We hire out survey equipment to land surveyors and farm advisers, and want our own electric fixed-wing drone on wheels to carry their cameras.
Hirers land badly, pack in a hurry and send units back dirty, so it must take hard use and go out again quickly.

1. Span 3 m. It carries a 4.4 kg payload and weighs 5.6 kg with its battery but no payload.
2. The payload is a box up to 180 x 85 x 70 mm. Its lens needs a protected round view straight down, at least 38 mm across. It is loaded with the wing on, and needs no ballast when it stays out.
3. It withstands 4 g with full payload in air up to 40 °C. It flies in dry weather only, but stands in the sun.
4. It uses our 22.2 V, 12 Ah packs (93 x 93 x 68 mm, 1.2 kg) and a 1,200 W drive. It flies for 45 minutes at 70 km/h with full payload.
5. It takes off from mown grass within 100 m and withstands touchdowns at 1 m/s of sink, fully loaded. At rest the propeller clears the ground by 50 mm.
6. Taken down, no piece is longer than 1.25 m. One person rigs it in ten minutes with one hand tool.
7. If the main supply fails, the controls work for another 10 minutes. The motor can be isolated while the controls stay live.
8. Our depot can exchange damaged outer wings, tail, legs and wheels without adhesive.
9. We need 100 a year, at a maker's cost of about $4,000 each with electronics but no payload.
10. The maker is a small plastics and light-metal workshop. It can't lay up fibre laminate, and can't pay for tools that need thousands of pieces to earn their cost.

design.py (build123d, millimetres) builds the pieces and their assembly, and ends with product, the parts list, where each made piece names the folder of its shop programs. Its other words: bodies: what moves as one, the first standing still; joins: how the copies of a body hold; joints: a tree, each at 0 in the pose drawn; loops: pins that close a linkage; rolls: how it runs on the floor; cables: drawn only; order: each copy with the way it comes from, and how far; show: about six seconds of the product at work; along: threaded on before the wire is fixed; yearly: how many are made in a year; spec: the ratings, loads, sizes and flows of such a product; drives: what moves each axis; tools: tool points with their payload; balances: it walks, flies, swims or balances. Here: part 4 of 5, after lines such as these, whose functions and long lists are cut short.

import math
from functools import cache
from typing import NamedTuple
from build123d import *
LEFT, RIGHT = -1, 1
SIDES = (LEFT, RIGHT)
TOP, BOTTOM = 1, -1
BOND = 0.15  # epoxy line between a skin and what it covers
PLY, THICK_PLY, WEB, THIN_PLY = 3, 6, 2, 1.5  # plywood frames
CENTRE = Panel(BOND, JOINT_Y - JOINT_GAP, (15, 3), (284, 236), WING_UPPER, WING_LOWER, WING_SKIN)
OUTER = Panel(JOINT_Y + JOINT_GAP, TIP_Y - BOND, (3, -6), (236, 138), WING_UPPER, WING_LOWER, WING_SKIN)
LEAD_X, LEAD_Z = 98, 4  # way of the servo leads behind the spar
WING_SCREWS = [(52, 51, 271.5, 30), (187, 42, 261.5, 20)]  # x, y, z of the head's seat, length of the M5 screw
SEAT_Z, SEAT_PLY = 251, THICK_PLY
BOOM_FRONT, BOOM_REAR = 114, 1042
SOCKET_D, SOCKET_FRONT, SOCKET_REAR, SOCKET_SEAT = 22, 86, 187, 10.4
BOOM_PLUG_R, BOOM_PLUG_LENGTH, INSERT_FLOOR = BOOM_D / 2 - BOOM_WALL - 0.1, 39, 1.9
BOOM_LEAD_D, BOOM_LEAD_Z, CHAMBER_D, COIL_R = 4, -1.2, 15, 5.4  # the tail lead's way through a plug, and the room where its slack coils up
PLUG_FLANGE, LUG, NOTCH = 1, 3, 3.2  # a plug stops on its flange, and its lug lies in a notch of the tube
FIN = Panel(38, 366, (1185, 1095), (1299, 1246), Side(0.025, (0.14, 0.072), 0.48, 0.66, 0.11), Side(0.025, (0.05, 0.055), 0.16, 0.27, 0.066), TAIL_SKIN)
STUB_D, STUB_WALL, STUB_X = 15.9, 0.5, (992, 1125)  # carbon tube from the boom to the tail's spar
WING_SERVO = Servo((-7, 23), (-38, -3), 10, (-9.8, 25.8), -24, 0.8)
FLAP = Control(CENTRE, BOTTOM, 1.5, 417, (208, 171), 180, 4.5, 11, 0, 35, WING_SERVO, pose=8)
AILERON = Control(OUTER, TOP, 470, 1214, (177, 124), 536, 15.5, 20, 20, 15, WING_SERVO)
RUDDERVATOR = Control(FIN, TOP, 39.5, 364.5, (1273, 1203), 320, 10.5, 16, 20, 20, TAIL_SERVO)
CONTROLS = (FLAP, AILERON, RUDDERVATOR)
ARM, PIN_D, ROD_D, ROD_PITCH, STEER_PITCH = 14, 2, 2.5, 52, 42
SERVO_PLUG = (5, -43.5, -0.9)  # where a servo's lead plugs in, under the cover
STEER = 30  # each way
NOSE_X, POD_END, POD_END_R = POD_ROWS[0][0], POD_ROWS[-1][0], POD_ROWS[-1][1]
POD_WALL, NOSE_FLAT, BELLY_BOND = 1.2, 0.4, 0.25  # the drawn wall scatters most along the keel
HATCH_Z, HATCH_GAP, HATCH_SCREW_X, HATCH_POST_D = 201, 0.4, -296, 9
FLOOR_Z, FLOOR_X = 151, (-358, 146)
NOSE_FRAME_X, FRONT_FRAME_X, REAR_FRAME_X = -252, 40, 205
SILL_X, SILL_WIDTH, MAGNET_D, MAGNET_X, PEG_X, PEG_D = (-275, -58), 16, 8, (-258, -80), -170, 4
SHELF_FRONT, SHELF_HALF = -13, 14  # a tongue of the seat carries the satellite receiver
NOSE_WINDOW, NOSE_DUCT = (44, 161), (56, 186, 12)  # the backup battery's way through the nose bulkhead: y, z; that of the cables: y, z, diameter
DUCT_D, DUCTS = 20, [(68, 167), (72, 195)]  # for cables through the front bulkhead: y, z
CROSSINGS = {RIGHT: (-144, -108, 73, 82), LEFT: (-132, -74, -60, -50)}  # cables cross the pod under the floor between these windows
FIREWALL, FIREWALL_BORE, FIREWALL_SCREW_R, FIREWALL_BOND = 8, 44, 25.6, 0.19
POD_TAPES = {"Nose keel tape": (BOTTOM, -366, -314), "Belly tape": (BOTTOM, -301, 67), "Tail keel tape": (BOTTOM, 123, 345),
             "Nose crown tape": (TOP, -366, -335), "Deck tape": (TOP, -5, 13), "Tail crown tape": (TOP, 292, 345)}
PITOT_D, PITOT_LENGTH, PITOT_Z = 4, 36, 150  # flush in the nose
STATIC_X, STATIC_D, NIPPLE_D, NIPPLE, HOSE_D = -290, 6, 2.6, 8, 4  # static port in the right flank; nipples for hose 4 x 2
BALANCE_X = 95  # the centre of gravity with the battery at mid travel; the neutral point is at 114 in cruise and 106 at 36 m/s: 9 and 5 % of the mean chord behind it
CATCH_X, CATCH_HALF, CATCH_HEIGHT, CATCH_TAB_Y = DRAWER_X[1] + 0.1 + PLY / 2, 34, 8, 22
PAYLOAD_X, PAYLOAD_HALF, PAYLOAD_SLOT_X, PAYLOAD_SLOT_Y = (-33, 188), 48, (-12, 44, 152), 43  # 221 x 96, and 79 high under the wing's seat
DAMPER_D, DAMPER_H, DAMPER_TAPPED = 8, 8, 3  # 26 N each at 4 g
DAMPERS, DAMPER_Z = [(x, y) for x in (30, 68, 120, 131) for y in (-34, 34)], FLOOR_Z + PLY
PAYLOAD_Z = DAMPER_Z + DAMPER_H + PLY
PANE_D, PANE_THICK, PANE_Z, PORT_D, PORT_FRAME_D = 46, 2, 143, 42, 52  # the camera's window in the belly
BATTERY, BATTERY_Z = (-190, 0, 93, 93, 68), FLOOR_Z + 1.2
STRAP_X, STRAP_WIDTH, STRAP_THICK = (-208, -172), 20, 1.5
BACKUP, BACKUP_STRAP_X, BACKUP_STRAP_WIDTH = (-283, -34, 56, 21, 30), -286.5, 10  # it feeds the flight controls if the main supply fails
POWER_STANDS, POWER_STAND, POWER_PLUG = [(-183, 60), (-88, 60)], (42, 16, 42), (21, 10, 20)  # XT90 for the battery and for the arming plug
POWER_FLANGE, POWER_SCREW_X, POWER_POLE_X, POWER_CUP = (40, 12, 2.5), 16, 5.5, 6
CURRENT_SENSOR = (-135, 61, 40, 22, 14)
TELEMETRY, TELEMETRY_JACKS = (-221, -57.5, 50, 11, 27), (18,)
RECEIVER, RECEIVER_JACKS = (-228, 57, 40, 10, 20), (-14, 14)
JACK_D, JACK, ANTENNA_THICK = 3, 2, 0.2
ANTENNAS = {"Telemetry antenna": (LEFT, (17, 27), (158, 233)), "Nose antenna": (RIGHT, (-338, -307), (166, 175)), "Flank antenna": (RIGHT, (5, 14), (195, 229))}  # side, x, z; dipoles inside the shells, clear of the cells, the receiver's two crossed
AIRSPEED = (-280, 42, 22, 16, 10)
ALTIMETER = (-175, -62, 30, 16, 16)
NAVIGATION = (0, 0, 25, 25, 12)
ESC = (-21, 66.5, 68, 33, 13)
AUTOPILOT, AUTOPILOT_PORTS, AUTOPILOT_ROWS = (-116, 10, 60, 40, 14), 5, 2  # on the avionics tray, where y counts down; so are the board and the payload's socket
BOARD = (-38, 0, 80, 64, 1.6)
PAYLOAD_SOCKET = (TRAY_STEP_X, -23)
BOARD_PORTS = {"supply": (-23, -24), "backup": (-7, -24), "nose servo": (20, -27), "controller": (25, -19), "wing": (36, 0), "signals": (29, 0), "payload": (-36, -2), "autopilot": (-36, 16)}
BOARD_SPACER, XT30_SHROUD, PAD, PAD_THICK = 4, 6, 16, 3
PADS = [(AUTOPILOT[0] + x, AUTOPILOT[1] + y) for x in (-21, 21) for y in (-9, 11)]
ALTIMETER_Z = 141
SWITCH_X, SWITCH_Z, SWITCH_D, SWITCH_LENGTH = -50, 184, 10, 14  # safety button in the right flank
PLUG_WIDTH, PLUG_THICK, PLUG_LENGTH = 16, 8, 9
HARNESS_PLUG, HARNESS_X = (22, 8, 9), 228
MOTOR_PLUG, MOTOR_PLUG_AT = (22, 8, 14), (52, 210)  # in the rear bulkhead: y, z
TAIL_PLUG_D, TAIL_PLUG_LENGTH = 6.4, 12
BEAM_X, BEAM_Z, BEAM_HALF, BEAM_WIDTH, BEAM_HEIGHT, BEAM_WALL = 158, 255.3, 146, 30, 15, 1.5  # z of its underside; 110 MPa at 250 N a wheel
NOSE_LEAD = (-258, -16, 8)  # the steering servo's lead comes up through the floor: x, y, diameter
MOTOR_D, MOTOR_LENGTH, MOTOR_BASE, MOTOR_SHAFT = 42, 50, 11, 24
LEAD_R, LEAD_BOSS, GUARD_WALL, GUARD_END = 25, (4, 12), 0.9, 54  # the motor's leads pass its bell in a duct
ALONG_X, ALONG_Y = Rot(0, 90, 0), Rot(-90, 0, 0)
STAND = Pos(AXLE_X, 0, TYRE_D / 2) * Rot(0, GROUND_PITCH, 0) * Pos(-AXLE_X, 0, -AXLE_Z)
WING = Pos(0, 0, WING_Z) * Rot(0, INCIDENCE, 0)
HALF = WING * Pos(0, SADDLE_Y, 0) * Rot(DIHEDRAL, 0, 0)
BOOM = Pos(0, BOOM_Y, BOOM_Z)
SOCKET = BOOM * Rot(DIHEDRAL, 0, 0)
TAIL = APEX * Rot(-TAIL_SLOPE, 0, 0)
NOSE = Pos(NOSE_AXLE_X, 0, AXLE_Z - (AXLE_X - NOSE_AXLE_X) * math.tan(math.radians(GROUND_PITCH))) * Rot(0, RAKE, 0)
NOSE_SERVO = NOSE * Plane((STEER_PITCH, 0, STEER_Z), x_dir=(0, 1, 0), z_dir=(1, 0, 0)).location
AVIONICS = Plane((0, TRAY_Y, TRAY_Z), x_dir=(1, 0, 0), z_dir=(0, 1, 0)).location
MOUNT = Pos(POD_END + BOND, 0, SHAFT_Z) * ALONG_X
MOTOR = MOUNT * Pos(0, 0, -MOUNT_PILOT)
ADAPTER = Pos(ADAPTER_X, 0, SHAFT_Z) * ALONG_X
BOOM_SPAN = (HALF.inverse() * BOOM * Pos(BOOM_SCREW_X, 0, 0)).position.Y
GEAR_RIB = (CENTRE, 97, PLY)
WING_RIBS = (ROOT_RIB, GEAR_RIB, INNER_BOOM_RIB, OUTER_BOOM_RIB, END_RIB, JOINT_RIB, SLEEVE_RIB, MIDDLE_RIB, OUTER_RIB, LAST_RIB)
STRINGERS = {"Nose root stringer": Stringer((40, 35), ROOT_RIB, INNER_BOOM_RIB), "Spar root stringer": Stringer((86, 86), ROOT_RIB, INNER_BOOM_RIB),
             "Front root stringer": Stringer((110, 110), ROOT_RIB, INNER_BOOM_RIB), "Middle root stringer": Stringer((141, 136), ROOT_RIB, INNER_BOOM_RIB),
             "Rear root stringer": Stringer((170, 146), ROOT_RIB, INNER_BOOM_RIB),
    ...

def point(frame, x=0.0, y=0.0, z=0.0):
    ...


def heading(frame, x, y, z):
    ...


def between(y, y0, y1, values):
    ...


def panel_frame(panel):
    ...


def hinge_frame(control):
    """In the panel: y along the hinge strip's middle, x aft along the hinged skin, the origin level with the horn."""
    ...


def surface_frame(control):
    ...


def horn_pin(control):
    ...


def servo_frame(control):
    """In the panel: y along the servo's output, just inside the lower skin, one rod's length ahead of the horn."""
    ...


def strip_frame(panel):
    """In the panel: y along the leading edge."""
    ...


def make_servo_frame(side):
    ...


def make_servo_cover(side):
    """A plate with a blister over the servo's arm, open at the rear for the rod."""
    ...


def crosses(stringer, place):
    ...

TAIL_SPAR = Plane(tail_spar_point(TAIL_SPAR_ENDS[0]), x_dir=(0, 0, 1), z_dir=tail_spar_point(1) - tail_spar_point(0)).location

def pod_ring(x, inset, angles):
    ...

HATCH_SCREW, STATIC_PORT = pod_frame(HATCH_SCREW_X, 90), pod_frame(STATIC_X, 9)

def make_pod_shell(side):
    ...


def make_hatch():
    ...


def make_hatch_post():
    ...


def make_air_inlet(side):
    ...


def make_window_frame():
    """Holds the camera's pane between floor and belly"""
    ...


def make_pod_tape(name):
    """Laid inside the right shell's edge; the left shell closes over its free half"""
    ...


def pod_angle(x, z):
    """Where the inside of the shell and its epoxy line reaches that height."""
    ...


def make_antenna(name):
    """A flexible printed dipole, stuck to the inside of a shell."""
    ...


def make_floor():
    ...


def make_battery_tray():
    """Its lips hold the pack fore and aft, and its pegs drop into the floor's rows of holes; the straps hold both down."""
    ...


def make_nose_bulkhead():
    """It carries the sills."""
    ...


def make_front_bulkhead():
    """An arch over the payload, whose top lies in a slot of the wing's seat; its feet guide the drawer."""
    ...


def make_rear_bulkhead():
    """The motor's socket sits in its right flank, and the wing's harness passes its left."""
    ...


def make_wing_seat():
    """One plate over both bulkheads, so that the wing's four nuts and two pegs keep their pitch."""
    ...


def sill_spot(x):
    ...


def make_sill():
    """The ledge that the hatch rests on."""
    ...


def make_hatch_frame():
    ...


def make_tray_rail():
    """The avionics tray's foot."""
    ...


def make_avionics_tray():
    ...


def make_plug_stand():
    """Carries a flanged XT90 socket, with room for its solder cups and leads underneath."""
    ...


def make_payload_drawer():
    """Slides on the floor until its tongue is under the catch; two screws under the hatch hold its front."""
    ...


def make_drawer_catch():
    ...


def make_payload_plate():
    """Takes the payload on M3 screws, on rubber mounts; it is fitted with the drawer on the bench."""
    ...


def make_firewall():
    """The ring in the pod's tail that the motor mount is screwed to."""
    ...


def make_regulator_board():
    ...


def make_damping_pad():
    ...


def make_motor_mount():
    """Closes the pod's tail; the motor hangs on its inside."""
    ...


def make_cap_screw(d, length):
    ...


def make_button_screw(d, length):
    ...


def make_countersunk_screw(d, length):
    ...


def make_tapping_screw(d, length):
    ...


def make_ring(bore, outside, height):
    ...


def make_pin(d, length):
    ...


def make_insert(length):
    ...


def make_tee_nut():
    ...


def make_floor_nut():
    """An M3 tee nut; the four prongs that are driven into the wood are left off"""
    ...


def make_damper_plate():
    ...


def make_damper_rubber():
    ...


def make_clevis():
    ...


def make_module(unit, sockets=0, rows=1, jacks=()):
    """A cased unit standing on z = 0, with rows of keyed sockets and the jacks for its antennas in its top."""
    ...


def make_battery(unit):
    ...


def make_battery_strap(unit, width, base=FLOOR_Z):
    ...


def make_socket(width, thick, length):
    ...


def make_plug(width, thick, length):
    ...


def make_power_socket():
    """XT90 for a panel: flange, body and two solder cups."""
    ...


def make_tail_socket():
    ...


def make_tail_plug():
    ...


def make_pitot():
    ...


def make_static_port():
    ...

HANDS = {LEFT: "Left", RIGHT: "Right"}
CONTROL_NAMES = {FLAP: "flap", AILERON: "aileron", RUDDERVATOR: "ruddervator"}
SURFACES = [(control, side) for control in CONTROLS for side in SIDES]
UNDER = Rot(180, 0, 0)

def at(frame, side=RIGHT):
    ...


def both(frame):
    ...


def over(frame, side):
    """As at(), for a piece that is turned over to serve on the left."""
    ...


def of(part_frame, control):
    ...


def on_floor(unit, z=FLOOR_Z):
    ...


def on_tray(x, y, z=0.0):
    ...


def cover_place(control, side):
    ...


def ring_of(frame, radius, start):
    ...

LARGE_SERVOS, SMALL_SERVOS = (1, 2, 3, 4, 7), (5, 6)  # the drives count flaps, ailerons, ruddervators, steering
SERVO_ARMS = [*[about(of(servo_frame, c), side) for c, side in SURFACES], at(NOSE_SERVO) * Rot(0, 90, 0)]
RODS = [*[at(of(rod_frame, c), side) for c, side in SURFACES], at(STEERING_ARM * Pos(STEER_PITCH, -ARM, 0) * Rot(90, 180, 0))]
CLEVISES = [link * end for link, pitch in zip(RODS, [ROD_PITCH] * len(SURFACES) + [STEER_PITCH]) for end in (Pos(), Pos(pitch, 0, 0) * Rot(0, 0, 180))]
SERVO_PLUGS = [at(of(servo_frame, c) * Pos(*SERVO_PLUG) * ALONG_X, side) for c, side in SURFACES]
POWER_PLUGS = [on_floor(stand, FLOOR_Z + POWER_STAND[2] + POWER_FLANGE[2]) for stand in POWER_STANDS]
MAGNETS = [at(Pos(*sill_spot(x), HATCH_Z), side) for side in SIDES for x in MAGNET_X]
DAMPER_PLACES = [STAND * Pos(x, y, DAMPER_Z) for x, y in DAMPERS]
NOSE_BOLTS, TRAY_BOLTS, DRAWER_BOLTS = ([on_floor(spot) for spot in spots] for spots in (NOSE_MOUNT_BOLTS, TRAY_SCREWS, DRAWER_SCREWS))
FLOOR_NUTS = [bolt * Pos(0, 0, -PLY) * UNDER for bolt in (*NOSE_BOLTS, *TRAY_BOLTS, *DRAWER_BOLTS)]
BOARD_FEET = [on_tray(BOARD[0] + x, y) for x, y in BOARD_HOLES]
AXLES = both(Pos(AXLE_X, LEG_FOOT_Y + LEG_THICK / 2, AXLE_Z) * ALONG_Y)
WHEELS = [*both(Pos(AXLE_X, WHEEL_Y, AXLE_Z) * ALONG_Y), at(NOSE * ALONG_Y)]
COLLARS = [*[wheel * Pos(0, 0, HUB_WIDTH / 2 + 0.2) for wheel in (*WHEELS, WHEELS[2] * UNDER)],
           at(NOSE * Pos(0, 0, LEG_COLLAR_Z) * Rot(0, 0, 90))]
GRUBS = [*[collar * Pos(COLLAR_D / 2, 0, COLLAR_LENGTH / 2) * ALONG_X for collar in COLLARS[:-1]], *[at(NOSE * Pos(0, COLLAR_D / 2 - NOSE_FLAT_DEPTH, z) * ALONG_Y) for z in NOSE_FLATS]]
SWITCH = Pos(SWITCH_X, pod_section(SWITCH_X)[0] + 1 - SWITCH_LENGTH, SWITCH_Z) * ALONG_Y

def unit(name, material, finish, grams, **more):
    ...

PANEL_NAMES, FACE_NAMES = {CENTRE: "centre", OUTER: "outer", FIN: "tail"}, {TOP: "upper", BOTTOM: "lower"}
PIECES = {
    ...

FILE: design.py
    "Static port": unit("flush static port with a hose nipple", "aluminium", "white paint", 0.3),
    "Wing socket": unit("wing connector socket, 10 pins, keyed, 10 A", "PA6", "green plastic", 2),
    "Wing plug": unit("wing connector plug, 10 pins, keyed, 10 A", "PA6", "green plastic", 2),
    "Payload socket": unit("connector socket, 10 pins, keyed, 10 A", "PA6", "green plastic", 2),
    "Harness socket": unit("latching connector socket, 18 pins, keyed, 3 A a pin", "PA6", "black plastic", 2.5),
    "Harness plug": unit("latching connector plug, 18 pins, keyed, 3 A a pin", "PA6", "black plastic", 2.5),

    "Motor socket": unit("MR60 motor connector socket, 3 poles, keyed, 60 A", "PA6", "yellow plastic", 5),
    "Motor plug": unit("MR60 motor connector plug, 3 poles, keyed, 60 A", "PA6", "yellow plastic", 5),
    **{f"{use} {half}": unit(f"{kind} connector {half}, 3 pins, keyed, 3 A", "PA6", "black plastic", 0.6) for use, kind in (("Tail", "latching round"), ("Servo", "round")) for half in ("socket", "plug")},
}


def copies(name, *numbers):
    return [f"{name}-{n}" for n in numbers]


def own(name, side):
    """This side's copy: of a handed piece if the name starts with *, else of a piece that both sides share."""
    return f"{HANDS[side]} {name[1:]}-1" if name[0] == "*" else f"{name}-{1 if side == LEFT else 2}"


def xyz(vector):
    return [round(v, 4) for v in vector]


def way(frame, x=0, y=0, z=0):
    return xyz(heading(frame, x, y, z))


def mirrored_way(frame, side, x=0, y=0, z=0):
    return way(at(frame, side), x, side * y, z)


# ---------------------------------------------------------------- bodies, joints and drives

BODIES, JOINS, JOINTS, LOOPS, DRIVES = {"airframe": []}, [], [], [], []
SKINS = {CENTRE: ("*centre upper skin", "*centre lower skin"), OUTER: ("*outer upper skin", "*outer lower skin"), FIN: ("*tail outer skin", "*tail inner skin")}
SERVO_DUTY, SERVO_SPEED = 0.33, 400  # share of the stall torque that a servo holds for good; degrees a second


def hinge(name, on, frame, axis, **more):
    JOINTS.append({"name": name, "type": "hinge", "on": on, "moves": name, "at": xyz(frame.position), "axis": way(frame, *axis), **more})


def join(how, first, *others):
    JOINS.extend([first, other, how] for other in others)


def drive_copies(n):
    """Case, arm and rod of drive n."""
    name, k = ("Tail servo", SMALL_SERVOS.index(n) + 1) if n in SMALL_SERVOS else ("Servo", LARGE_SERVOS.index(n) + 1)
    return f"{name}-{k}", f"{name} arm-{k}", f"Push rod-{n}" if n <= len(SURFACES) else "Steering rod-1"


def linkage(n, name, servo, reach):
    """Servo n works the body of that name through its arm and a rod, which takes hold that far from the hinge."""
    (case, arm, link), peak = drive_copies(n), servo.stall * reach / ARM
    BODIES[f"{name} servo"] = [arm]
    BODIES[f"{name} rod"] = [link, *[f"{part}-{k}" for part in ("Clevis", "Clevis pin", "Rod nut") for k in (2 * n - 1, 2 * n)]]
    hinge(f"{name} servo", "airframe", SERVO_ARMS[n - 1], (0, 1, 0))
    hinge(f"{name} rod", f"{name} servo", RODS[n - 1], (0, 1, 0))
    LOOPS.append({"between": [f"{name} rod", name], "at": xyz(CLEVISES[2 * n - 1].position), "axis": way(RODS[n - 1], y=1)})
    DRIVES.append({"joint": name, "by": [case, arm], "rated": round(SERVO_DUTY * peak, 2), "peak": round(peak, 2), "speed": round(SERVO_SPEED * ARM / reach)})
    for k in (2 * n - 1, 2 * n):
        join("press", f"Clevis pin-{k}", f"Clevis-{k}")


def surface_copies(control, side):
    """Shell, flat skin, horn, its block and hinge strip."""
    name = CONTROL_NAMES[control]
    return [own(f"*{name} shell", side), *[own(f"{name.capitalize()} {part}", side) for part in ("skin", "horn", "horn block", "hinge strip")]]


def horn_fasteners(control, n):
    return [f"Horn washer-{n - 2}", f"Horn screw-{n - 2}"] if control.face == TOP else []


def servo_bay(control, side):
    """Frame and cover."""
    k = CONTROLS.index(control) + 1
    return [own("*tail servo frame", side) if control == RUDDERVATOR else f"{HANDS[side]} servo frame-{k}", f"{HANDS[side]} servo cover-{k}"]


for n, (control, side) in enumerate(SURFACES, 1):
    name, (wedge, flat, post, hard_point, strip) = f"{HANDS[side].lower()} {CONTROL_NAMES[control]}", surface_copies(control, side)
    BODIES[name] = [wedge, flat, post, hard_point, *horn_fasteners(control, n)]
    hinge(name, "airframe", at(of(hinge_frame, control), side), (0, 1, 0), range=[-control.up - control.pose, control.down - control.pose], flexes=strip)
    linkage(n, name, control.servo, (horn_pin(control) - hinge_frame(control).position).length)
    join("glue", flat, wedge, hard_point, strip)
    join("glue", hard_point, wedge, post)
    join("glue", strip, own(SKINS[control.panel][control.face == BOTTOM], side))
    join("glue", servo_bay(control, side)[0], own(SKINS[control.panel][1], side), f"Servo socket-{n}")
    join("press", f"Servo plug-{n}", f"Servo socket-{n}")

BODIES["steering"] = ["Nose leg-1", "Steering arm-1", *copies("Collar", 3, 4, 5), *copies("Collar set screw", 3, 4, 5, 6)]
hinge("steering", "airframe", at(NOSE), (0, 0, 1), range=[-STEER, STEER])
linkage(7, "steering", WING_SERVO, ARM)
for n, name in enumerate(("left wheel", "right wheel", "nose wheel"), 1):
    BODIES[name] = [f"Wheel hub-{n}", f"Tyre-{n}"]
    hinge(name, "steering" if n == 3 else "airframe", WHEELS[n - 1], (0, 0, LEFT if n == 1 else RIGHT))
BODIES["propeller"] = ["Motor rotor-1", "Collet-1", "Propeller adapter-1", "Propeller-1", "Propeller nut-1", "Spinner-1", "Spinner screw-1"]
join("clamp", "Collet-1", "Motor rotor-1")
hinge("propeller", "airframe", at(ADAPTER), (0, 0, -1))
DRIVES.append({"joint": "propeller", "by": ["Motor stator-1", "Motor rotor-1"], "rated": 0.9, "peak": 1.24, "speed": 54000})
BODIES["hatch"] = ["Hatch-1", "Hatch frame-1", "Hatch post-1", "Hatch screw-1", *copies("Magnet", 5, 6, 7, 8), *copies("Hatch peg", 1, 2)]
# Two pegs locate the hatch and four pairs of magnets hold it; it lifts off by hand and has no guide beyond the pegs
JOINTS.append({"name": "hatch", "type": "slide", "on": "airframe", "moves": "hatch", "at": xyz(point(STAND, PEG_X, 0, HATCH_Z)), "axis": way(STAND, z=1), "range": [0, 80], "loose": True})

# Screws and set screws in metal threads go in with threadlocker, which is not listed as a join; those of panels, booms, tail, main legs and payload drawer have a nylon patch instead
POD_FRAME = ["Floor-1", "Nose bulkhead-1", "Front bulkhead-1", "Rear bulkhead-1", "Firewall-1", "Window frame-1"]
FLOOR_UNITS = ["Current sensor-1", "Speed controller-1", "Telemetry radio-1", "Receiver-1", "Airspeed sensor-1", "Pitot tube-1", "Laser altimeter-1"]
POD_TAPE_COPIES = [f"{name}-1" for name in POD_TAPES]
CENTRE_RIBS, OUTER_RIBS = ["Root rib", "Gear rib", "Inner boom rib", "Outer boom rib", "End rib"], ["Joint rib", "Sleeve rib", "Middle rib", "Outer rib", "Last rib"]
RIB_NAMES = dict(zip(WING_RIBS, CENTRE_RIBS + OUTER_RIBS))


def stringers_of(panel):
    return [name for name, stringer in STRINGERS.items() if stringer.first[0] == panel]


join("glue", "Right pod shell-1", "Left pod shell-1", "Safety switch-1", "Static port-1")
join("glue", "Floor-1", "Nose bulkhead-1", "Front bulkhead-1", "Drawer catch-1", "Window frame-1", *copies("Plug stand", 1, 2))
join("glue", "Floor-1", *FLOOR_UNITS)  # the electronic units sit on foam tape and peel off
join("glue", "Window pane-1", "Window frame-1")
join("glue", "Wing seat-1", "Front bulkhead-1", "Rear bulkhead-1", *copies("Tee nut", 1, 2, 3, 4))
join("glue", "Rear bulkhead-1", "Motor socket-1")
join("glue", "Avionics tray-1", "Tray rail-1", "Payload socket-1")
join("glue", "Satellite receiver-1", "Wing seat-1")  # foam tape
join("tie", "Backup strap-1", "Backup battery-1", "Floor-1")
for name, (side, _, _) in ANTENNAS.items():
    join("glue", f"{name}-1", own("*pod shell", side))
join("glue", "Lead guard-1", "Motor stator-1")
join("glue", "Hatch post-1", "Hatch-1")
join("glue", "Hatch frame-1", *[c for c in BODIES["hatch"] if c not in ("Hatch frame-1", "Hatch screw-1")])
join("glue", "Wing saddle-1", "Centre spar-1", "Centre upper cap-1", "Gear beam-1", "Harness plug-1", *copies("Root rib", 1, 2))
join("glue", "Centre spar web-1", "Centre spar-1", "Centre upper cap-1", "Centre lower cap-1")
join("press", "Floor-1", *copies("Floor nut", *range(1, len(FLOOR_NUTS) + 1)))
for k in range(1, 5):
    join("glue", f"Damping pad-{k}", "Avionics tray-1", "Autopilot-1")  # self-adhesive foam that peels off
    join("glue", f"Magnet-{k}", f"Sill-{(k + 1) // 2}")
    join("press", f"Board nut-{k}", "Avionics tray-1")
    join("press", f"Clinch nut-{k}", f"Gear plate-{(k + 1) // 2}")
    join("press", f"Firewall insert-{k}", "Firewall-1")  # all inserts are knurled and set hot
for n, side in enumerate(SIDES, 1):
    mine = lambda *names: [own(name, side) for name in names]
    join("glue", own("*pod shell", side), *POD_FRAME, *POD_TAPE_COPIES, *mine("Sill", "*air inlet"))
    join("glue", own("Sill", side), "Nose bulkhead-1")
    join("glue", "Centre spar-1", *mine(*CENTRE_RIBS, "Boom socket"))
    join("glue", "Centre spar web-1", *mine(*CENTRE_RIBS))
    join("glue", "Gear beam-1", *mine("Root rib", "Gear plate"))
    join("glue", *mine("Boom socket", "Inner boom rib", "Outer boom rib"))
    join("glue", *mine("Flap web", *CENTRE_RIBS[:4]))
    join("glue", *mine("Aileron web", *OUTER_RIBS[1:4]))
    join("glue", *mine("Spar sleeve", "Joiner", *OUTER_RIBS[:2]))
    join("glue", *mine("Outer spar web", "Spar sleeve", "*upper cap", "*lower cap", *OUTER_RIBS))
    for name, stringer in STRINGERS.items():
        join("glue", *mine(name, *[RIB_NAMES[place] for place in WING_RIBS if crosses(stringer, place)]))
    join("glue", *mine("End rib", "Lock block", "Wing socket"))
    join("glue", *mine("Joint rib", "Lock pin", "Incidence pin", "Wing plug", "Pin block"))
    join("glue", *mine("Lock pin", "Pin block"))
    join("glue", *mine("Tail spar", "Tail rib", "*tail sleeve", "*apex"))
    join("glue", *mine("Tail stub", "*tail sleeve", "Stub plug"))
    join("glue", *mine("Boom", "Boom plug", "Screw pad"))
    for holder, k in (("Boom plug", n), ("Stub plug", n + 2)):
        join("glue", own(holder, side), f"Tail plug-{k}")
        join("press", f"Tail socket-{k}", f"Tail plug-{k}")  # it hangs out of its tube on a slack lead, and is latched on by hand before the tubes are joined
    for panel, carriers in ((CENTRE, CENTRE_RIBS), (OUTER, OUTER_RIBS), (FIN, ["Tail rib", "*tail sleeve", "*apex"])):
        join("glue", *mine(f"*{PANEL_NAMES[panel]} nose strip", *carriers))
    for panel, inside in ((CENTRE, [*CENTRE_RIBS, "Flap web"]), (OUTER, [*OUTER_RIBS, "Aileron web", "*wing tip"]), (FIN, ["Tail rib", "Tail web", "*tail sleeve", "*apex"])):
        inside = [*inside, *stringers_of(panel), f"*{PANEL_NAMES[panel]} nose strip"]
        join("glue", *mine(*SKINS[panel], *inside))
        join("glue", *mine(SKINS[panel][1], *inside))
    for k, name in enumerate(FACE_NAMES.values()):
        join("glue", own(SKINS[CENTRE][k], side), f"Centre {name} cap-1")
        join("glue", *mine(SKINS[OUTER][k], f"*{name} cap"))
    join("press", *mine("Lock insert", "Lock block"))
    join("press", *mine("Boom insert", "Boom plug"))
    join("press", *mine("Sleeve insert", "Stub plug"))
    join("press", f"Apex insert-{n}", "Right apex-1")
    join("press", f"Nose bush-{n}", "Nose mount-1")
    join("tie", f"Battery strap-{n}", "Battery-1", "Floor-1")  # closed by hook and loop
join("press", "Battery plug-1", "Power socket-1")  # all plugs hold by their sprung contacts and pull out by hand
join("press", "Arming plug-1", "Power socket-2")
join("press", "Motor plug-1", "Motor socket-1")
join("press", "Harness socket-1", "Harness plug-1")  # it hangs on its slack harness, and is plugged in before the wing is lowered


# ---------------------------------------------------------------- order of assembly

AFT, FORE, UP, DOWN = way(STAND, x=1), way(STAND, x=-1), way(STAND, z=1), way(STAND, z=-1)


def put(names, start=None, travel=30, **more):
    return {"put": [names] if isinstance(names, str) else list(names), **({"from": start, "travel": travel} if start else {}), **more}


def group(name, *steps):
    return {"group": name, "steps": list(steps)}


def each(name, numbers, places, axis, travel=15):
    """Copies that each go in along an axis of their own place."""
    return [put(f"{name}-{n}", way(places[n - 1], *axis), travel) for n in numbers]


def surface_group(control, side):
    n, (wedge, flat, post, hard_point, strip), frame = SURFACES.index((control, side)) + 1, surface_copies(control, side), at(of(surface_frame, control), side)
    inside = way(frame, z=-control.face)
    return group(f"surface {n}", put(flat), put([strip, hard_point], inside, 10), put(wedge, inside), put(post, way(frame, z=-1)),
                 *[put(name, way(frame, z=1), 12) for name in horn_fasteners(control, n)])


def servo_steps(n, below):
    """Servo, rod and pins."""
    ends, (case, arm, link) = (2 * n - 1, 2 * n), drive_copies(n)
    return [put([case, arm], below), put(copies("Servo screw", *ends), below, 10),
            group(f"rod {n}", put(link), *each("Rod nut", ends, CLEVISES, (-1, 0, 0)), *each("Clevis", ends, CLEVISES, (-1, 0, 0))),
            put(f"@rod {n}", below if n < 7 else way(STAND, y=-1), 15), *each("Clevis pin", ends, [RODS[n - 1]] * 14, (0, 1, 0), 8)]


def closing_steps(control, side):
    """A panel's nose strip, both its skins, its control surface and that one's drive. The lower skin lies in its forming tool, which is the jig for ribs and sockets while the epoxy cures."""
    n, frame, (bay, cover) = SURFACES.index((control, side)) + 1, at(panel_frame(control.panel), side), servo_bay(control, side)
    upper, lower = (own(name, side) for name in SKINS[control.panel])
    below = way(cover_place(control, side), z=-1)
    hinged = [surface_group(control, side), put(f"@surface {n}", way(frame, 1, 0, -control.face * (control.panel.upper if control.face == TOP else control.panel.lower).slope), 90)]
    inside, plug_way = way(cover_place(control, side), z=1), heading(SERVO_PLUGS[n - 1], 0, 0, 7)
    skins = [put(own(f"*{PANEL_NAMES[control.panel]} nose strip", side), way(at(panel_frame(control.panel) * strip_frame(control.panel), side), x=-1), 15),
             group(f"bay {n}", put(bay), put(f"Servo socket-{n}", xyz(plug_way.normalized()), 14)),
             group(f"lower skin {n}", put(lower), put(f"@bay {n}", inside, 15)),
             put(f"@lower skin {n}", way(frame, z=-1), 40)]
    skins += [*hinged, put(upper, way(frame, z=1), 40)] if control.face == BOTTOM else [put(upper, way(frame, z=1), 40), *hinged]
    plug = put(f"Servo plug-{n}", path=[xyz(plug_way), xyz(heading(cover_place(control, side), 0, 0, -15))])
    return [*skins, *servo_steps(n, below), plug, put(cover, below, 20), put(copies("Cover screw", *range(4 * n - 3, 4 * n + 1)), below, 10)]


def stringer_steps(panel, side):
    return [put(own(name, side), mirrored_way(HALF, side, z=1), 30) for name in stringers_of(panel)]


def gear_beam():
    plates = [group(f"gear plate {n}", put(f"Gear plate-{n}"), put(copies("Clinch nut", 2 * n - 1, 2 * n), UP, 10)) for n in (1, 2)]
    return [*plates, group("gear beam", put("Gear beam-1"), *[put(f"@gear plate {n}", way(STAND, y=side), 70) for n, side in enumerate(SIDES, 1)])]


def centre_wing():
    below = way(at(WING), z=-1)
    steps = [put("Wing saddle-1"), put("Harness plug-1", DOWN, 15), put("Centre upper cap-1", below, 50), put("Centre spar-1", below, 50)]
    steps += [put(own("Root rib", side), mirrored_way(HALF, side, y=1), 480) for side in SIDES]
    steps += [*gear_beam(), put("@gear beam", way(STAND, y=1), 230)]
    for side in SIDES:
        out = mirrored_way(HALF, side, y=1)
        steps += [put(own(name, side), out, 380) for name in (*CENTRE_RIBS[1:3], "Boom socket", *CENTRE_RIBS[3:])]
        steps += [group(f"lock {side}", put(own("Lock block", side)), put(own("Lock insert", side), mirrored_way(HALF, side, z=1), 10))]
        steps += [put(f"@lock {side}", mirrored_way(HALF, side, z=1)), put(own("Wing socket", side), out, 15), put(own("Flap web", side), AFT, 110), *stringer_steps(CENTRE, side)]
    steps += [put("Centre spar web-1", below, 40), put("Centre lower cap-1", below, 20)]
    return group("centre wing", *steps, *closing_steps(FLAP, LEFT), *closing_steps(FLAP, RIGHT), put("Harness socket-1", DOWN, 15))


def outer_panel(side):
    out, root, above, below = (mirrored_way(HALF, side, *axis) for axis in ((0, 1, 0), (0, -1, 0), (0, 0, 1), (0, 0, -1)))
    mine = lambda name, *how: put(own(name, side), *how)
    return group(f"panel {side}", mine("Spar sleeve"), mine("Joint rib", root, 10), mine("Joiner", root, 160), mine("Sleeve rib", out, 15), mine("Outer spar web", below, 30),
                 *[mine(name, above, 30) for name in OUTER_RIBS[2:]], mine("*upper cap", above, 10), mine("*lower cap", below, 10), mine("Aileron web", mirrored_way(HALF, side, x=1), 80),
                 mine("Pin block", out, 20), mine("Lock pin", root, 30), mine("Incidence pin", root, 15), mine("Wing plug", root, 15),
                 *stringer_steps(OUTER, side), *closing_steps(AILERON, side), mine("*wing tip", out, 20))


def boom_group(n, side):
    return group(f"boom {side}", put(f"Boom-{n}"),
                 group(f"plug {side}", put(f"Boom plug-{n}"), put(f"Boom insert-{n}", mirrored_way(SOCKET, side, z=1), 10), put(f"Tail plug-{n}", FORE, 15)), put(f"@plug {side}", FORE, 45),
                 put(f"Tail socket-{n}", FORE, 15), put(f"Screw pad-{n}", UP, 10))


def tail_half(side):
    down, up = mirrored_way(TAIL * TAIL_SPAR, side, z=1), mirrored_way(TAIL * TAIL_SPAR, side, z=-1)
    mine = lambda name, *how: put(own(name, side), *how)
    return group(f"tail {side}", mine("Tail spar"), mine("Tail rib", down, 220), mine("*tail sleeve", down, 40), mine("*apex", up, 30), mine("Tail web", AFT, 60),
                 mine("Tail stub", FORE, 90), group(f"stub plug {side}", mine("Stub plug"), mine("Sleeve insert", UP, 10), put(f"Tail plug-{3 if side == LEFT else 4}", FORE, 15)),
                 put(f"@stub plug {side}", FORE, 45), *closing_steps(RUDDERVATOR, side))


def shell_group(side, *fittings):
    antennas = [put(f"{name}-1", way(STAND, y=-side), 10) for name, (hand, _, _) in ANTENNAS.items() if hand == side]
    return group(f"shell {side}", put(own("*pod shell", side)), put(own("*air inlet", side), UP, 20), *antennas, *fittings)


def drawer_group():
    count = len(DAMPERS)
    feet = [step for k in range(1, count + 1) for step in (put([*copies("Damper plate", k, k + count), f"Damper rubber-{k}"], UP, 20), put(f"Damper foot screw-{k}", DOWN, 10))]
    return group("drawer", put("Payload drawer-1"), *feet, put("Payload plate-1", UP, 8), put(copies("Damper screw", *range(1, count + 1)), UP, 10))


def through_hatch(name, *moves):
    """Its way out: these moves on the floor, then up through the hatch."""
    return put(name, path=[xyz(heading(STAND, *move)) for move in (*moves, (0, 0, 140))])


def wheel_steps(n, frame):
    return [put([f"Wheel hub-{n}", f"Tyre-{n}"], way(frame, z=1), 40)]


def collar_steps(n, travel=15):
    return [*each("Collar", [n], COLLARS, (0, 0, 1), travel), *each("Collar set screw", [n], GRUBS, (0, 0, 1), 6)]


def main_gear(n, side):
    return group(f"gear {side}", put(own("*main leg", side)), *each("Main axle", [n], AXLES, (0, 0, 1)), *each("Axle nut", [n], AXLES, (0, 0, -1)), *wheel_steps(n, WHEELS[n - 1]), *collar_steps(n))


LEG_UP, LEG_DOWN, LEFTWARD, RIGHTWARD = way(at(NOSE), z=1), way(at(NOSE), z=-1), way(STAND, y=-1), way(STAND, y=1)
ORDER = [
    put("Floor-1"), put(copies("Floor nut", *range(1, len(FLOOR_NUTS) + 1)), DOWN, 10), put(["Nose bulkhead-1", "Front bulkhead-1", "Drawer catch-1", *copies("Plug stand", 1, 2)], UP, 20),
    group("window", put("Window frame-1"), put("Window pane-1", UP, 10)), put("@window", DOWN, 15),
    put(copies("Power socket", 1, 2), UP, 35), put(copies("Socket screw", 1, 2, 3, 4), UP, 15), put(FLOOR_UNITS, UP, 20),
    group("seat", put("Wing seat-1"), put(copies("Tee nut", 1, 2, 3, 4), DOWN, 10), put("Rear bulkhead-1", DOWN, 20), put("Motor socket-1", AFT, 20)),
    put("@seat", UP, 20), put("Satellite receiver-1", UP, 20),
    group("nose mount", put("Nose mount-1"), put("Nose bush-1", LEG_DOWN, 6), put("Nose bush-2", LEG_UP, 6)), put("@nose mount", UP),
    put(copies("Nose mount screw", 1, 2, 3, 4), UP, 15),
    put("Collar-5", FORE, 15), put("Nose leg-1", LEG_DOWN, 60), *each("Collar set screw", [5], GRUBS, (0, 0, 1), 6),
    put("Steering arm-1", LEG_UP, 15), *each("Collar set screw", [6], GRUBS, (0, 0, 1), 6), *servo_steps(7, way(at(NOSE), x=1))[2:3],
    put(drive_copies(7)[:2], LEG_UP, 45), put(copies("Servo screw", 13, 14), way(at(NOSE), x=1), 25), *servo_steps(7, UP)[3:],
    put(copies("Sill", 1, 2), UP, 20), put(copies("Magnet", 1, 2, 3, 4), UP, 10),
    shell_group(RIGHT, *[put(f"{name}-1", UP if face == BOTTOM else DOWN, 8) for name, (face, _, _) in POD_TAPES.items()],
                put("Safety switch-1", RIGHTWARD, 20), put("Static port-1", way(at(STATIC_PORT), z=1), 15)), put(f"@shell {RIGHT}", RIGHTWARD, 120),
    group("firewall", put("Firewall-1"), put(copies("Firewall insert", 1, 2, 3, 4), AFT, 10)), put("@firewall", LEFTWARD, 50),
    shell_group(LEFT), put(f"@shell {LEFT}", LEFTWARD, 120),
    put("Collar-3", LEFTWARD, 45), *each("Collar set screw", [3], GRUBS, (0, 0, 1), 6), *wheel_steps(3, WHEELS[2] * UNDER), *collar_steps(4),
    group("motor", put(["Motor stator-1", "Motor rotor-1"]), put("Lead guard-1", FORE, 15), put("Motor mount-1", AFT, 30), put(copies("Motor screw", 1, 2, 3, 4), AFT, 15)),
    put("@motor", AFT, 70), put(copies("Mount screw", 1, 2, 3, 4), AFT, 15), put("Motor plug-1", path=[xyz(heading(STAND, *move)) for move in ((14, 0, 0), (8, -40, 0), (0, 0, 90))]),
    group("tray", put("Avionics tray-1"), put(copies("Board nut", 1, 2, 3, 4), LEFTWARD, 10), put("Tray rail-1", DOWN, 10), put("Payload socket-1", FORE, 12),
          put([*copies("Damping pad", 1, 2, 3, 4), *copies("Board spacer", 1, 2, 3, 4)], RIGHTWARD, 10), put(["Autopilot-1", "Regulator board-1"], RIGHTWARD, 20), put(copies("Board screw", 1, 2, 3, 4), RIGHTWARD, 20)),
    through_hatch("@tray", (0, 30, 0), (-24, 0, 0)), put(copies("Tray screw", 1, 2), UP, 20),
    centre_wing(), put("@centre wing", UP, 60), put([*copies("Front wing screw", 1, 2), *copies("Rear wing screw", 1, 2)], UP, 40),
    *[step for n, side in enumerate(SIDES, 1) for step in (main_gear(n, side), put(f"@gear {side}", DOWN, 20), put(copies("Leg screw", 2 * n - 1, 2 * n), DOWN, 15))],
    *[step for n, side in enumerate(SIDES, 1) for step in (boom_group(n, side), put(f"@boom {side}", AFT, 200), put(f"Boom screw-{n}", mirrored_way(SOCKET, side, z=1)))],
    tail_half(LEFT), tail_half(RIGHT),
    group("tail", put(f"@tail {RIGHT}"), put(copies("Apex insert", 1, 2), UP, 10), put(f"@tail {LEFT}", UP, 20), put(copies("Apex screw", 1, 2), UP, 10), put(copies("Tail socket", 3, 4), FORE, 15)),
    put("@tail", AFT, 70), put(copies("Tail screw", 1, 2), UP, 10),
    *[step for side in SIDES for step in (outer_panel(side), put(f"@panel {side}", mirrored_way(HALF, side, y=1), 160), put(own("Lock screw", side), mirrored_way(HALF, side, z=1), 20))],
    drawer_group(), through_hatch("@drawer", (SHELF_FRONT - 1 - PAYLOAD_X[1], 0, 0)), put(copies("Drawer screw", 1, 2), UP, 15),
    through_hatch("Backup battery-1", (0, 4, 11), (70, 0, 0)), put("Backup strap-1", in_place="threaded"),
    put("Battery tray-1", UP, 120), put("Battery-1", UP, 120), put(copies("Battery strap", 1, 2), in_place="threaded"), put(["Battery plug-1", "Arming plug-1"], UP, 25),
    *[put(name, AFT, 40) for name in ("Collet-1", "Propeller adapter-1", "Propeller-1", "Propeller nut-1", "Spinner-1")], put("Spinner screw-1", AFT, 60),
    group("hatch frame", put("Hatch frame-1"), put("Hatch post-1", UP, 10), put([*copies("Magnet", 5, 6, 7, 8), *copies("Hatch peg", 1, 2)], DOWN, 10)),
    group("hatch", put("Hatch-1"), put("@hatch frame", DOWN, 30), put("Hatch screw-1", way(at(HATCH_SCREW), z=1), 12)), put("@hatch", UP, 80),
]


# ---------------------------------------------------------------- cables

RED, DARK, SIGNAL, LOOM, CORE_D, COAX_D = "red rubber", "black rubber", "yellow rubber", "grey plastic", 1.2, 1.4
X, Y, Z = Vector(1, 0, 0), Vector(0, 1, 0), Vector(0, 0, 1)


def directions(leaves, arrives, points):
    return [leaves, *[((b - a).normalized() + (c - b).normalized()).normalized() for a, b, c in zip(points, points[1:], points[2:])], arrives]


def cable(d, finish, leaves, arrives, *stations, side=RIGHT):
    """Through stations in the airframe, with its direction at both ends; mirrored on the left."""
    points = [Vector(p) for p in stations]
    ways = directions(leaves, arrives, points)
    return {"d": d, "finish": finish, "through": [["airframe", xyz(point(STAND, p.X, side * p.Y, p.Z)), mirrored_way(Pos(), side, *w.normalized())] for p, w in zip(points, ways)]}


def servo_lead(leaves, arrives, *stations, side=RIGHT):
    """Return, supply and signal as three cores laid together."""
    points, across, rings = [Vector(p) for p in stations], Vector(1, 2, 3), []
    for here, along in zip(points, directions(leaves, arrives, points)):
        across = (across - along * across.dot(along)).normalized()
        rings.append([here + across.rotate(Axis((0, 0, 0), along), 120 * k) * 0.6 * CORE_D for k in range(3)])
    return [cable(CORE_D, colour, leaves, arrives, *core, side=side) for colour, core in zip((DARK, RED, SIGNAL), zip(*rings))]


def end_of(unit, end, y, z):
    return unit[0] + end * unit[2] / 2, unit[1] + y, z


def top_of(unit, base=FLOOR_Z):
    return Vector(unit[0], unit[1], base + unit[4])


def autopilot_port(k):
    """The lower row from the front, then the upper one."""
    (x, y, length, width, height), (row, place) = AUTOPILOT, divmod(k, AUTOPILOT_PORTS)
    return point(AVIONICS, x + (place - (AUTOPILOT_PORTS - 1) / 2) * length / (AUTOPILOT_PORTS + 1), y + (0.5 - row) * width / AUTOPILOT_ROWS, PAD_THICK + height - 3)


def board_port(name):
    return point(AVIONICS, BOARD[0] + BOARD_PORTS[name][0], BOARD_PORTS[name][1], BOARD_SPACER + BOARD[4])


def board_inlet(name, end):
    """A pole in the shroud of an XT30 on the board's upper edge."""
    return point(AVIONICS, BOARD[0] + BOARD_PORTS[name][0] + 2.5 * end, XT30_SHROUD - BOARD[3] / 2, BOARD_SPACER + BOARD[4] + 2.6)


def payload_port(k):
    return point(AVIONICS, PAYLOAD_SOCKET[0] + PLUG_LENGTH, PAYLOAD_SOCKET[1] + 4 * k, PLUG_THICK - PLY - 2)


def duct(k, side, y=0, z=0):
    return FRONT_FRAME_X, side * DUCTS[k][0] + y, DUCTS[k][1] + z


def nose_duct(side, z):
    return NOSE_FRAME_X, side * NOSE_DUCT[0], NOSE_DUCT[1] + z


def crossing(k, left_x):
    """Lane k under the floor, from the right window to that place in the left one."""
    right_x, right_y, left_y = CROSSINGS[RIGHT][0] + 4.5 * (k + 1), CROSSINGS[RIGHT][3] - 3.5, CROSSINGS[LEFT][3] - 4.5
    return [Vector(right_x, right_y, FLOOR_Z + 1), Vector(right_x, right_y - 9, FLOOR_Z - 8), Vector(left_x, left_y + 10, FLOOR_Z - 9), Vector(left_x, left_y, FLOOR_Z + 1)]

def power_cables():
    plug_top = FLOOR_Z + POWER_STAND[2] + POWER_FLANGE[2] + POWER_PLUG[2]
    pole = lambda k, end, z=plug_top - 2 * POWER_PLUG[2] - POWER_CUP: Vector(POWER_STANDS[k][0] + end * POWER_POLE_X, POWER_STANDS[k][1], z)
    cables = []
    for k, (end, colour) in enumerate(((1, RED), (-1, DARK))):
        pack, spare = Vector(BATTERY[0] + BATTERY[2] / 2 - 6, 4 * end - 10, BATTERY_Z + BATTERY[4]), top_of(BACKUP) + Vector(17, 2 * end, 0)
        lane, supply, backup, outlet = crossing(5 - k, -86 + 2 * end), board_inlet("supply", end), board_inlet("backup", end), board_port("payload") + Z * (2.5 * end)
        cables += [cable(4, colour, Z, -Z, pack, pack + Vector(4 * end - 8, 16, 18), pole(0, end, plug_top) + Vector(4, -17, 17), pole(0, end, plug_top)),
                   cable(4, colour, -Z, X, pole(0, end), *[pole(0, end) + Vector(13, -2.5, -13)] * k, end_of(CURRENT_SENSOR, -1, 2.5 * end - 2, FLOOR_Z + 6)),
                   cable(2.5, colour, Y, -Z, (lane[0].X, CURRENT_SENSOR[1] + CURRENT_SENSOR[3] / 2, FLOOR_Z + 10), *lane, lane[-1] + Z * 18, (lane[-1].X + 2, -55.5, 200), (lane[-1].X + 5, -59, 229), supply + Vector(-10, 3, XT30_SHROUD + 20 + 2 * end), supply + Z * XT30_SHROUD, supply),
                   cable(2, colour, Z, -Z, spare, spare + Vector(5, -10, 8 + end), nose_duct(LEFT, 2 * end), (-225, -60, 188 + 1.2 * end), (-160, -62, 203 + 1.2 * end), (-110, -62, 232 + 1.2 * end), backup + Vector(-14, 3, XT30_SHROUD + 26 + 2 * end), backup + Z * XT30_SHROUD, backup),
                   cable(2, colour, Y, -X, outlet, outlet + Vector(0, 11 + end, 7), (-74 + 1.2 * end, -60, 208 + 2 * end), payload_port(-k) + Vector(9, 3, 0), payload_port(-k))]
    cables += [cable(4, RED, X, Z, end_of(CURRENT_SENSOR, 1, -1, FLOOR_Z + 6), pole(1, -1)),
               cable(4, RED, -Z, X, pole(1, 1), end_of(ESC, -1, -6.5, FLOOR_Z + 6)),
               cable(4, DARK, X, X, end_of(CURRENT_SENSOR, 1, 8.5, FLOOR_Z + 6), (-104, 71.5, FLOOR_Z + 6), (-70, 72.5, FLOOR_Z + 6), end_of(ESC, -1, 5, FLOOR_Z + 6))]
    (y, z), face = MOTOR_PLUG_AT, REAR_FRAME_X + THICK_PLY / 2
    for k in (-1, 0, 1):
        cables += [cable(3.5, DARK, X, X, end_of(ESC, 1, 4 * k + 1, FLOOR_Z + 7), duct(0, RIGHT, 4 * k), (100, 64 + 3 * k, 184 + 3 * k), (160, 57, z - 4 + 6 * k), (face - MOTOR_PLUG[2], y, z + 6 * k)),
                   cable(3.5, DARK, X, X, (face + MOTOR_PLUG[2], y, z + 6 * k), (244, y - 12 + k, z + 5 * k), (268, 11 + 4 * k, z + 7 + k),
                         *[point(MOTOR, LEAD_R, 4 * k, -GUARD_END - ahead) for ahead in (12, 0)], point(MOTOR, LEAD_R, 4 * k, 1 - MOTOR_BASE))]
    return cables


def antenna_leads():
    def lead(unit, x, name, arrives, *stations):
        side, xs, zs = ANTENNAS[name]
        feed = pod_ring(sum(xs) / 2, POD_WALL + BOND + ANTENNA_THICK + COAX_D / 2, [pod_angle(sum(xs) / 2, sum(zs) / 2)])[0]
        return cable(COAX_D, DARK, Z, arrives, top_of(unit) + Vector(x, 0, JACK), *stations, (feed.X, side * feed.Y, feed.Z))

    return [lead(TELEMETRY, TELEMETRY_JACKS[0], "Telemetry antenna", Vector(4, -1, 0).normalized(), (-195, -66, 188), (-160, -85, 189), (-60, -92, 191), (0, -90, 194)),
            lead(RECEIVER, RECEIVER_JACKS[0], "Nose antenna", Vector(-2, -1, 0).normalized(), (-245, 57, 181), nose_duct(RIGHT, -1.5), (-285, 52, 186), (-308, 41, 179)),
            lead(RECEIVER, RECEIVER_JACKS[1], "Flank antenna", Vector(4, 1, 1).normalized(), (-208, 69, 184), (-160, 86, 190), (-60, 93, 193), (-20, 88, 204))]


def signal_cables():
    def plugged_in(port, *stations, d=2):
        end = autopilot_port(port)
        toward = Vector(stations[-1]) - end
        return *stations, end + Vector(toward.X, 0, toward.Z).normalized() * 3 * d + Y * (5 + 1.5 * d), end

    def to_autopilot(port, leaves, *stations, d=2):
        return cable(d, LOOM, leaves, -Y, *plugged_in(port, *stations, d=d))

    harness = board_port("wing")
    out = lambda name, x, z: (board_port(name), board_port(name) + Vector(x, 14, z))
    under = lambda port, lane: crossing(lane, autopilot_port(port).X)
    sensor_end = lambda y: end_of(AIRSPEED, -1, y, FLOOR_Z + 6)
    return [to_autopilot(0, Z, top_of(ALTIMETER, ALTIMETER_Z), (-167, -58, 168), (-152, -54, 170)),
            to_autopilot(1, Z, top_of(AIRSPEED), (-274, 46, 178), nose_duct(RIGHT, 2), (-215, 72, 180), (-170, 79, 171), (-145, 80, 165), *under(1, 0)),
            *servo_lead(Z, -Y, *plugged_in(2, top_of(RECEIVER), (-220, 65, 179), (-170, 76, 175), (-141, 80, 168), *under(2, 1))),
            to_autopilot(3, Z, top_of(CURRENT_SENSOR), (-134, 69, 174), (-131, 78, 167), *under(3, 2)),
            to_autopilot(4, -Y, SWITCH.position, (SWITCH_X - 10, 78, 180), (-110, 80, 170), *under(4, 3)),
            to_autopilot(5, Z, top_of(TELEMETRY), (-212, -55, 186), (-165, -54, 190)),
            to_autopilot(6, X, payload_port(1), payload_port(1) + Vector(7, 8, 0), (-92, -56, 211), (-118, -53, 207)),
            to_autopilot(7, -Y, (NAVIGATION[0], -NAVIGATION[3] / 2, SEAT_Z + 6), (-8, -38, 255), (-30, -55, 240), (-90, -53, 217), (-110, -53, 203)),
            to_autopilot(8, Y, *out("autopilot", -7, 1), (-98, -53, 179), d=2.5),
            to_autopilot(9, Y, *out("signals", -9, 0), (-60, -53, 190), d=3),
            cable(2, LOOM, Y, X, *out("controller", -5, -6), (-60, -54, 175), (-77, -54.5, 164), *crossing(6, -80)[::-1], (-104, 80, 161), end_of(ESC, -1, 12, FLOOR_Z + 8)),
            cable(5, LOOM, Y, Z, harness, harness + Vector(15, 15, 1), duct(1, LEFT, 3, -2), (110, -68, 203), (170, -56, 210), (REAR_FRAME_X, -MOTOR_PLUG_AT[0], MOTOR_PLUG_AT[1]), (236, -38, 206), (240, -10, 211),
                  (HARNESS_X, 0, SEAT_Z - HARNESS_PLUG[2])),
            *servo_lead(Y, Y, *out("nose servo", -5, -5), (-70, -54, 173), (-90, -55, 163), (-91.5, -55, 150), (-100, -46, 138), (-150, -12, 141), (-235, -13, 141), (-252, -16, 142), (*NOSE_LEAD[:2], FLOOR_Z - 1),
                        point(NOSE_SERVO, WING_SERVO.x[0], -34, 2.5)),
            cable(HOSE_D, "clear", X, X, (NOSE_X + NOSE_FLAT + PITOT_LENGTH + NIPPLE, 0, PITOT_Z), (-325, 6, 153.5), (-313, 25, 157), sensor_end(-4)),
            cable(HOSE_D, "clear", heading(STATIC_PORT, 0, 0, -1), X, point(STATIC_PORT, z=-3 - NIPPLE), (-295, 27, 176), (-312, 13, 174), (-327, 22, 166), (-315, 39, 160), sensor_end(4))]


def coil(frame, x0, x1, turns):
    """A lead's slack, wound up inside a tube from its top; it draws in to the axis at its end."""
    steps = round(6 * turns)
    return [point(frame * Rot(-60 * k, 0, 0), between(k, 0, steps, (x0, x1)), 0, COIL_R * (0.6 if k == steps else 1)) for k in range(steps + 1)]


def wing_cables(side):
    wing, out = lambda *p: point(HALF, *p), heading(HALF, 0, 1, 0)
    in_bay = lambda control, *spots: [point(of(servo_frame, control), *spot) for spot in spots]
    aft = lambda control: heading(of(servo_frame, control), 1, 0, 0)
    socket, plug = ((SERVO_PLUG[0] + end * TAIL_PLUG_LENGTH, *SERVO_PLUG[1:]) for end in (-1, 1))
    saddle = lambda k: [(HARNESS_X, 1.4 + 2.7 * k, SEAT_Z + HARNESS_PLUG[2]), (214, 4 + 3 * k, 272), (BEAM_X + 18, 9 + 3 * k, 273.3), (BEAM_X - 18, 16 + 3 * k, 273), (116 + 3 * k, 34 + 3 * k, 267),
                        wing(LEAD_X + 4.5 * k - 3.5, -3, 5), wing(LEAD_X + 4.5 * k - 3.5, GEAR_RIB[1], 5)]
    front, rear = (lambda x, z=0, frame=frame: point(frame, x, 0, z) for frame in (SOCKET, BOOM))
    boom_end, stub_end = BOOM_FRONT - PLUG_FLANGE, STUB_X[0] - PLUG_FLANGE
    leads = [(Z, aft(FLAP), *saddle(2), wing(111, 116, 1.5), *in_bay(FLAP, (-18, -45, -0.5), socket)),
             (Z, out, *saddle(1), *[wing(LEAD_X, BOOM_SPAN + y, -2.5) for y in (-20, 20)], wing(LEAD_X, CENTRE.y1 - PLUG_LENGTH, LEAD_Z)),
             (out, aft(AILERON), wing(LEAD_X, CENTRE.y1 + PLUG_LENGTH, LEAD_Z), wing(LEAD_X + 1, 475, 2), *in_bay(AILERON, (-16, -45, -0.5), socket)),
             (Z, X, *saddle(0), point(SOCKET, SOCKET_FRONT + 7, -22, -1.2), point(SOCKET, SOCKET_FRONT + 5, -11, -0.5), *coil(SOCKET, SOCKET_FRONT + 2.6, SOCKET_FRONT + 11.5, 3.5), front(boom_end - TAIL_PLUG_LENGTH)),
             (X, X, front(boom_end + TAIL_PLUG_LENGTH, BOOM_LEAD_Z), front(BOOM_FRONT + BOOM_PLUG_LENGTH + 10, BOOM_LEAD_Z), *[rear(x, COIL_R) for x in (stub_end - 140, stub_end - 100)],
              *coil(BOOM, stub_end - 80, stub_end - 20, 4), rear(stub_end - TAIL_PLUG_LENGTH)),
             (X, aft(RUDDERVATOR), rear(stub_end + TAIL_PLUG_LENGTH, BOOM_LEAD_Z), rear(BOOM_REAR, BOOM_LEAD_Z), point(BOOM, STUB_X[1], 0, -1), point(TAIL, 1141, 384, 0.5), point(TAIL, 1143, 345, 1),
              *in_bay(RUDDERVATOR, (-17.5, 10, 2.7), (-17.5, -30, 1.5), (-15, -41, 0), socket))]
    for control in CONTROLS:  # the servo's own lead, with slack to pull its plug
        x, y = control.servo.x[1], control.servo.y[0] + 3
        leads.append((aft(control), -aft(control), *in_bay(control, plug, (24, -43, 1), (29, -39.5, 3.2), (x + 5, y - 0.6, 3.2), (x, y, 3))))
    return [core for lead in leads for core in servo_lead(*lead, side=side)]


if __name__ == "__main__":
    insert, clevis, small_screw = make_insert(5), make_clevis(), make_tapping_screw(2.2, 6.5)
    servo_frames, servo_covers = ({side: make(side) for side in SIDES} for make in (make_servo_frame, make_servo_cover))
    round_socket, round_plug, large_screw = make_tail_socket(), make_tail_plug(), make_tapping_screw(2.9, 9.5)
    wing_socket, wing_plug = (make(PLUG_WIDTH, PLUG_THICK, PLUG_LENGTH) for make in (make_socket, make_plug))
    assembly = Compound(children=[
        STAND * make_pod_shell(LEFT),  # Left pod shell-1
        STAND * make_pod_shell(RIGHT),  # Right pod shell-1
        STAND * Pos(0, 0, FLOOR_Z) * make_floor(),  # Floor-1
        STAND * Pos(NOSE_FRAME_X, 0, 0) * make_nose_bulkhead(),  # Nose bulkhead-1
        STAND * Pos(FRONT_FRAME_X, 0, 0) * make_front_bulkhead(),  # Front bulkhead-1
        STAND * Pos(REAR_FRAME_X, 0, 0) * make_rear_bulkhead(),  # Rear bulkhead-1
        STAND * Pos(0, 0, SEAT_Z) * make_wing_seat(),  # Wing seat-1
        *[at(Pos(x, y, SEAT_Z - SEAT_PLY) * UNDER, side) * make_tee_nut() for x, y, _, _ in WING_SCREWS for side in SIDES],  # Tee nut
        *[over(Pos(0, 0, HATCH_Z - PLY / 2), side) * Pos(0, 0, PLY / 2) * make_sill() for side in SIDES],  # Sill
        *[place * make_floor_nut() for place in FLOOR_NUTS],  # Floor nut
        STAND * make_air_inlet(LEFT),  # Left air inlet-1
        STAND * make_air_inlet(RIGHT),  # Right air inlet-1
        STAND * make_window_frame(),  # Window frame-1
        STAND * Pos(BALANCE_X, 0, PANE_Z) * make_pin(PANE_D, PANE_THICK),  # Window pane-1
        STAND * make_pod_tape("Nose keel tape"),  # Nose keel tape-1
        STAND * make_pod_tape("Belly tape"),  # Belly tape-1
        STAND * make_pod_tape("Tail keel tape"),  # Tail keel tape-1
        STAND * make_pod_tape("Nose crown tape"),  # Nose crown tape-1
        STAND * make_pod_tape("Deck tape"),  # Deck tape-1
        STAND * make_pod_tape("Tail crown tape"),  # Tail crown tape-1

        STAND * Pos(CATCH_X, 0, 0) * make_drawer_catch(),  # Drawer catch-1
        STAND * Pos(0, 0, FLOOR_Z + PLY) * make_payload_drawer(),  # Payload drawer-1
        *[place * Pos(0, 0, PLY) * make_button_screw(3, 8) for place in DRAWER_BOLTS],  # Drawer screw
        STAND * Pos(0, 0, PAYLOAD_Z) * make_payload_plate(),  # Payload plate-1
        *[place * end * make_damper_plate() for end in (Pos(), Pos(0, 0, DAMPER_H) * UNDER) for place in DAMPER_PLACES],  # Damper plate
        *[place * make_damper_rubber() for place in DAMPER_PLACES],  # Damper rubber
        *[on_floor(spot, PAYLOAD_Z - 0.04) * make_countersunk_screw(3, 6) for spot in DAMPERS],  # Damper screw
        *[on_floor(spot, FLOOR_Z + 0.04) * UNDER * make_countersunk_screw(3, 6) for spot in DAMPERS],  # Damper foot screw

        STAND * make_hatch(),  # Hatch-1
        STAND * Pos(0, 0, HATCH_Z + PLY) * make_hatch_frame(),  # Hatch frame-1
        STAND * make_hatch_post(),  # Hatch post-1
        at(HATCH_SCREW) * large_screw,  # Hatch screw-1
        *[place * Pos(0, 0, z) * make_pin(MAGNET_D, PLY) for z in (-PLY, 0) for place in MAGNETS],  # Magnet
        *[place * make_pin(PEG_D, 8) for place in both(Pos(*sill_spot(PEG_X), HATCH_Z + PLY - 8))],  # Hatch peg

        on_floor(BATTERY) * make_battery_tray(),  # Battery tray-1
        on_floor(BATTERY, BATTERY_Z) * make_battery(BATTERY),  # Battery-1
        *[on_floor((x, 0)) * make_battery_strap(BATTERY, STRAP_WIDTH, BATTERY_Z) for x in STRAP_X],  # Battery strap
        on_floor(BACKUP) * make_battery(BACKUP),  # Backup battery-1
        on_floor((BACKUP_STRAP_X, BACKUP[1])) * make_battery_strap(BACKUP, BACKUP_STRAP_WIDTH),  # Backup strap-1
        *[on_floor(stand) * make_plug_stand() for stand in POWER_STANDS],  # Plug stand
        *[place * make_power_socket() for place in POWER_PLUGS],  # Power socket
        *[place * Pos(end * POWER_SCREW_X, 0, 0) * large_screw for place in POWER_PLUGS for end in SIDES],  # Socket screw
        POWER_PLUGS[0] * make_plug(*POWER_PLUG),  # Battery plug-1
        POWER_PLUGS[1] * make_plug(*POWER_PLUG),  # Arming plug-1
        on_floor(CURRENT_SENSOR) * make_module(CURRENT_SENSOR, 1),  # Current sensor-1
        at(SWITCH) * make_pin(SWITCH_D, SWITCH_LENGTH),  # Safety switch-1
        on_floor(TELEMETRY) * make_module(TELEMETRY, 1, jacks=TELEMETRY_JACKS),  # Telemetry radio-1
        on_floor(RECEIVER) * make_module(RECEIVER, 1, jacks=RECEIVER_JACKS),  # Receiver-1
        STAND * make_antenna("Telemetry antenna"),  # Telemetry antenna-1
        STAND * make_antenna("Nose antenna"),  # Nose antenna-1
        STAND * make_antenna("Flank antenna"),  # Flank antenna-1
        on_floor(AIRSPEED) * make_module(AIRSPEED, 1),  # Airspeed sensor-1
        STAND * Pos(NOSE_X + NOSE_FLAT, 0, PITOT_Z) * ALONG_X * make_pitot(),  # Pitot tube-1
        at(STATIC_PORT) * UNDER * make_static_port(),  # Static port-1
        on_floor(ALTIMETER, ALTIMETER_Z) * make_module(ALTIMETER, 1),  # Laser altimeter-1
        on_floor(NAVIGATION, SEAT_Z) * make_module(NAVIGATION),  # Satellite receiver-1
        on_floor(ESC) * make_module(ESC),  # Speed controller-1
        STAND * Pos(0, 0, FLOOR_Z + THICK_PLY) * make_tray_rail(),  # Tray rail-1
        *[place * Pos(0, 0, THICK_PLY) * make_cap_screw(3, 12) for place in TRAY_BOLTS],  # Tray screw
        at(AVIONICS) * make_avionics_tray(),  # Avionics tray-1
        on_tray(*PAYLOAD_SOCKET, PLUG_THICK / 2 - PLY) * Rot(0, -90, 0) * Rot(0, 0, 90) * wing_socket,  # Payload socket-1
        *[on_tray(x, y, PAD_THICK) * make_damping_pad() for x, y in PADS],  # Damping pad
        on_tray(*AUTOPILOT[:2], PAD_THICK) * make_module(AUTOPILOT, AUTOPILOT_PORTS, AUTOPILOT_ROWS),  # Autopilot-1
        on_tray(*BOARD[:2], BOARD_SPACER) * make_regulator_board(),  # Regulator board-1
        *[place * make_ring(3.2, 6, BOARD_SPACER) for place in BOARD_FEET],  # Board spacer
        *[place * Pos(0, 0, BOARD_SPACER + BOARD[4]) * make_cap_screw(3, 10) for place in BOARD_FEET],  # Board screw
        *[place * Pos(0, 0, -PLY) * UNDER * make_floor_nut() for place in BOARD_FEET],  # Board nut

        at(MOUNT) * make_firewall(),  # Firewall-1
        *[place * insert for place in ring_of(at(MOUNT), FIREWALL_SCREW_R, 45)],  # Firewall insert
        at(MOUNT) * make_motor_mount(),  # Motor mount-1
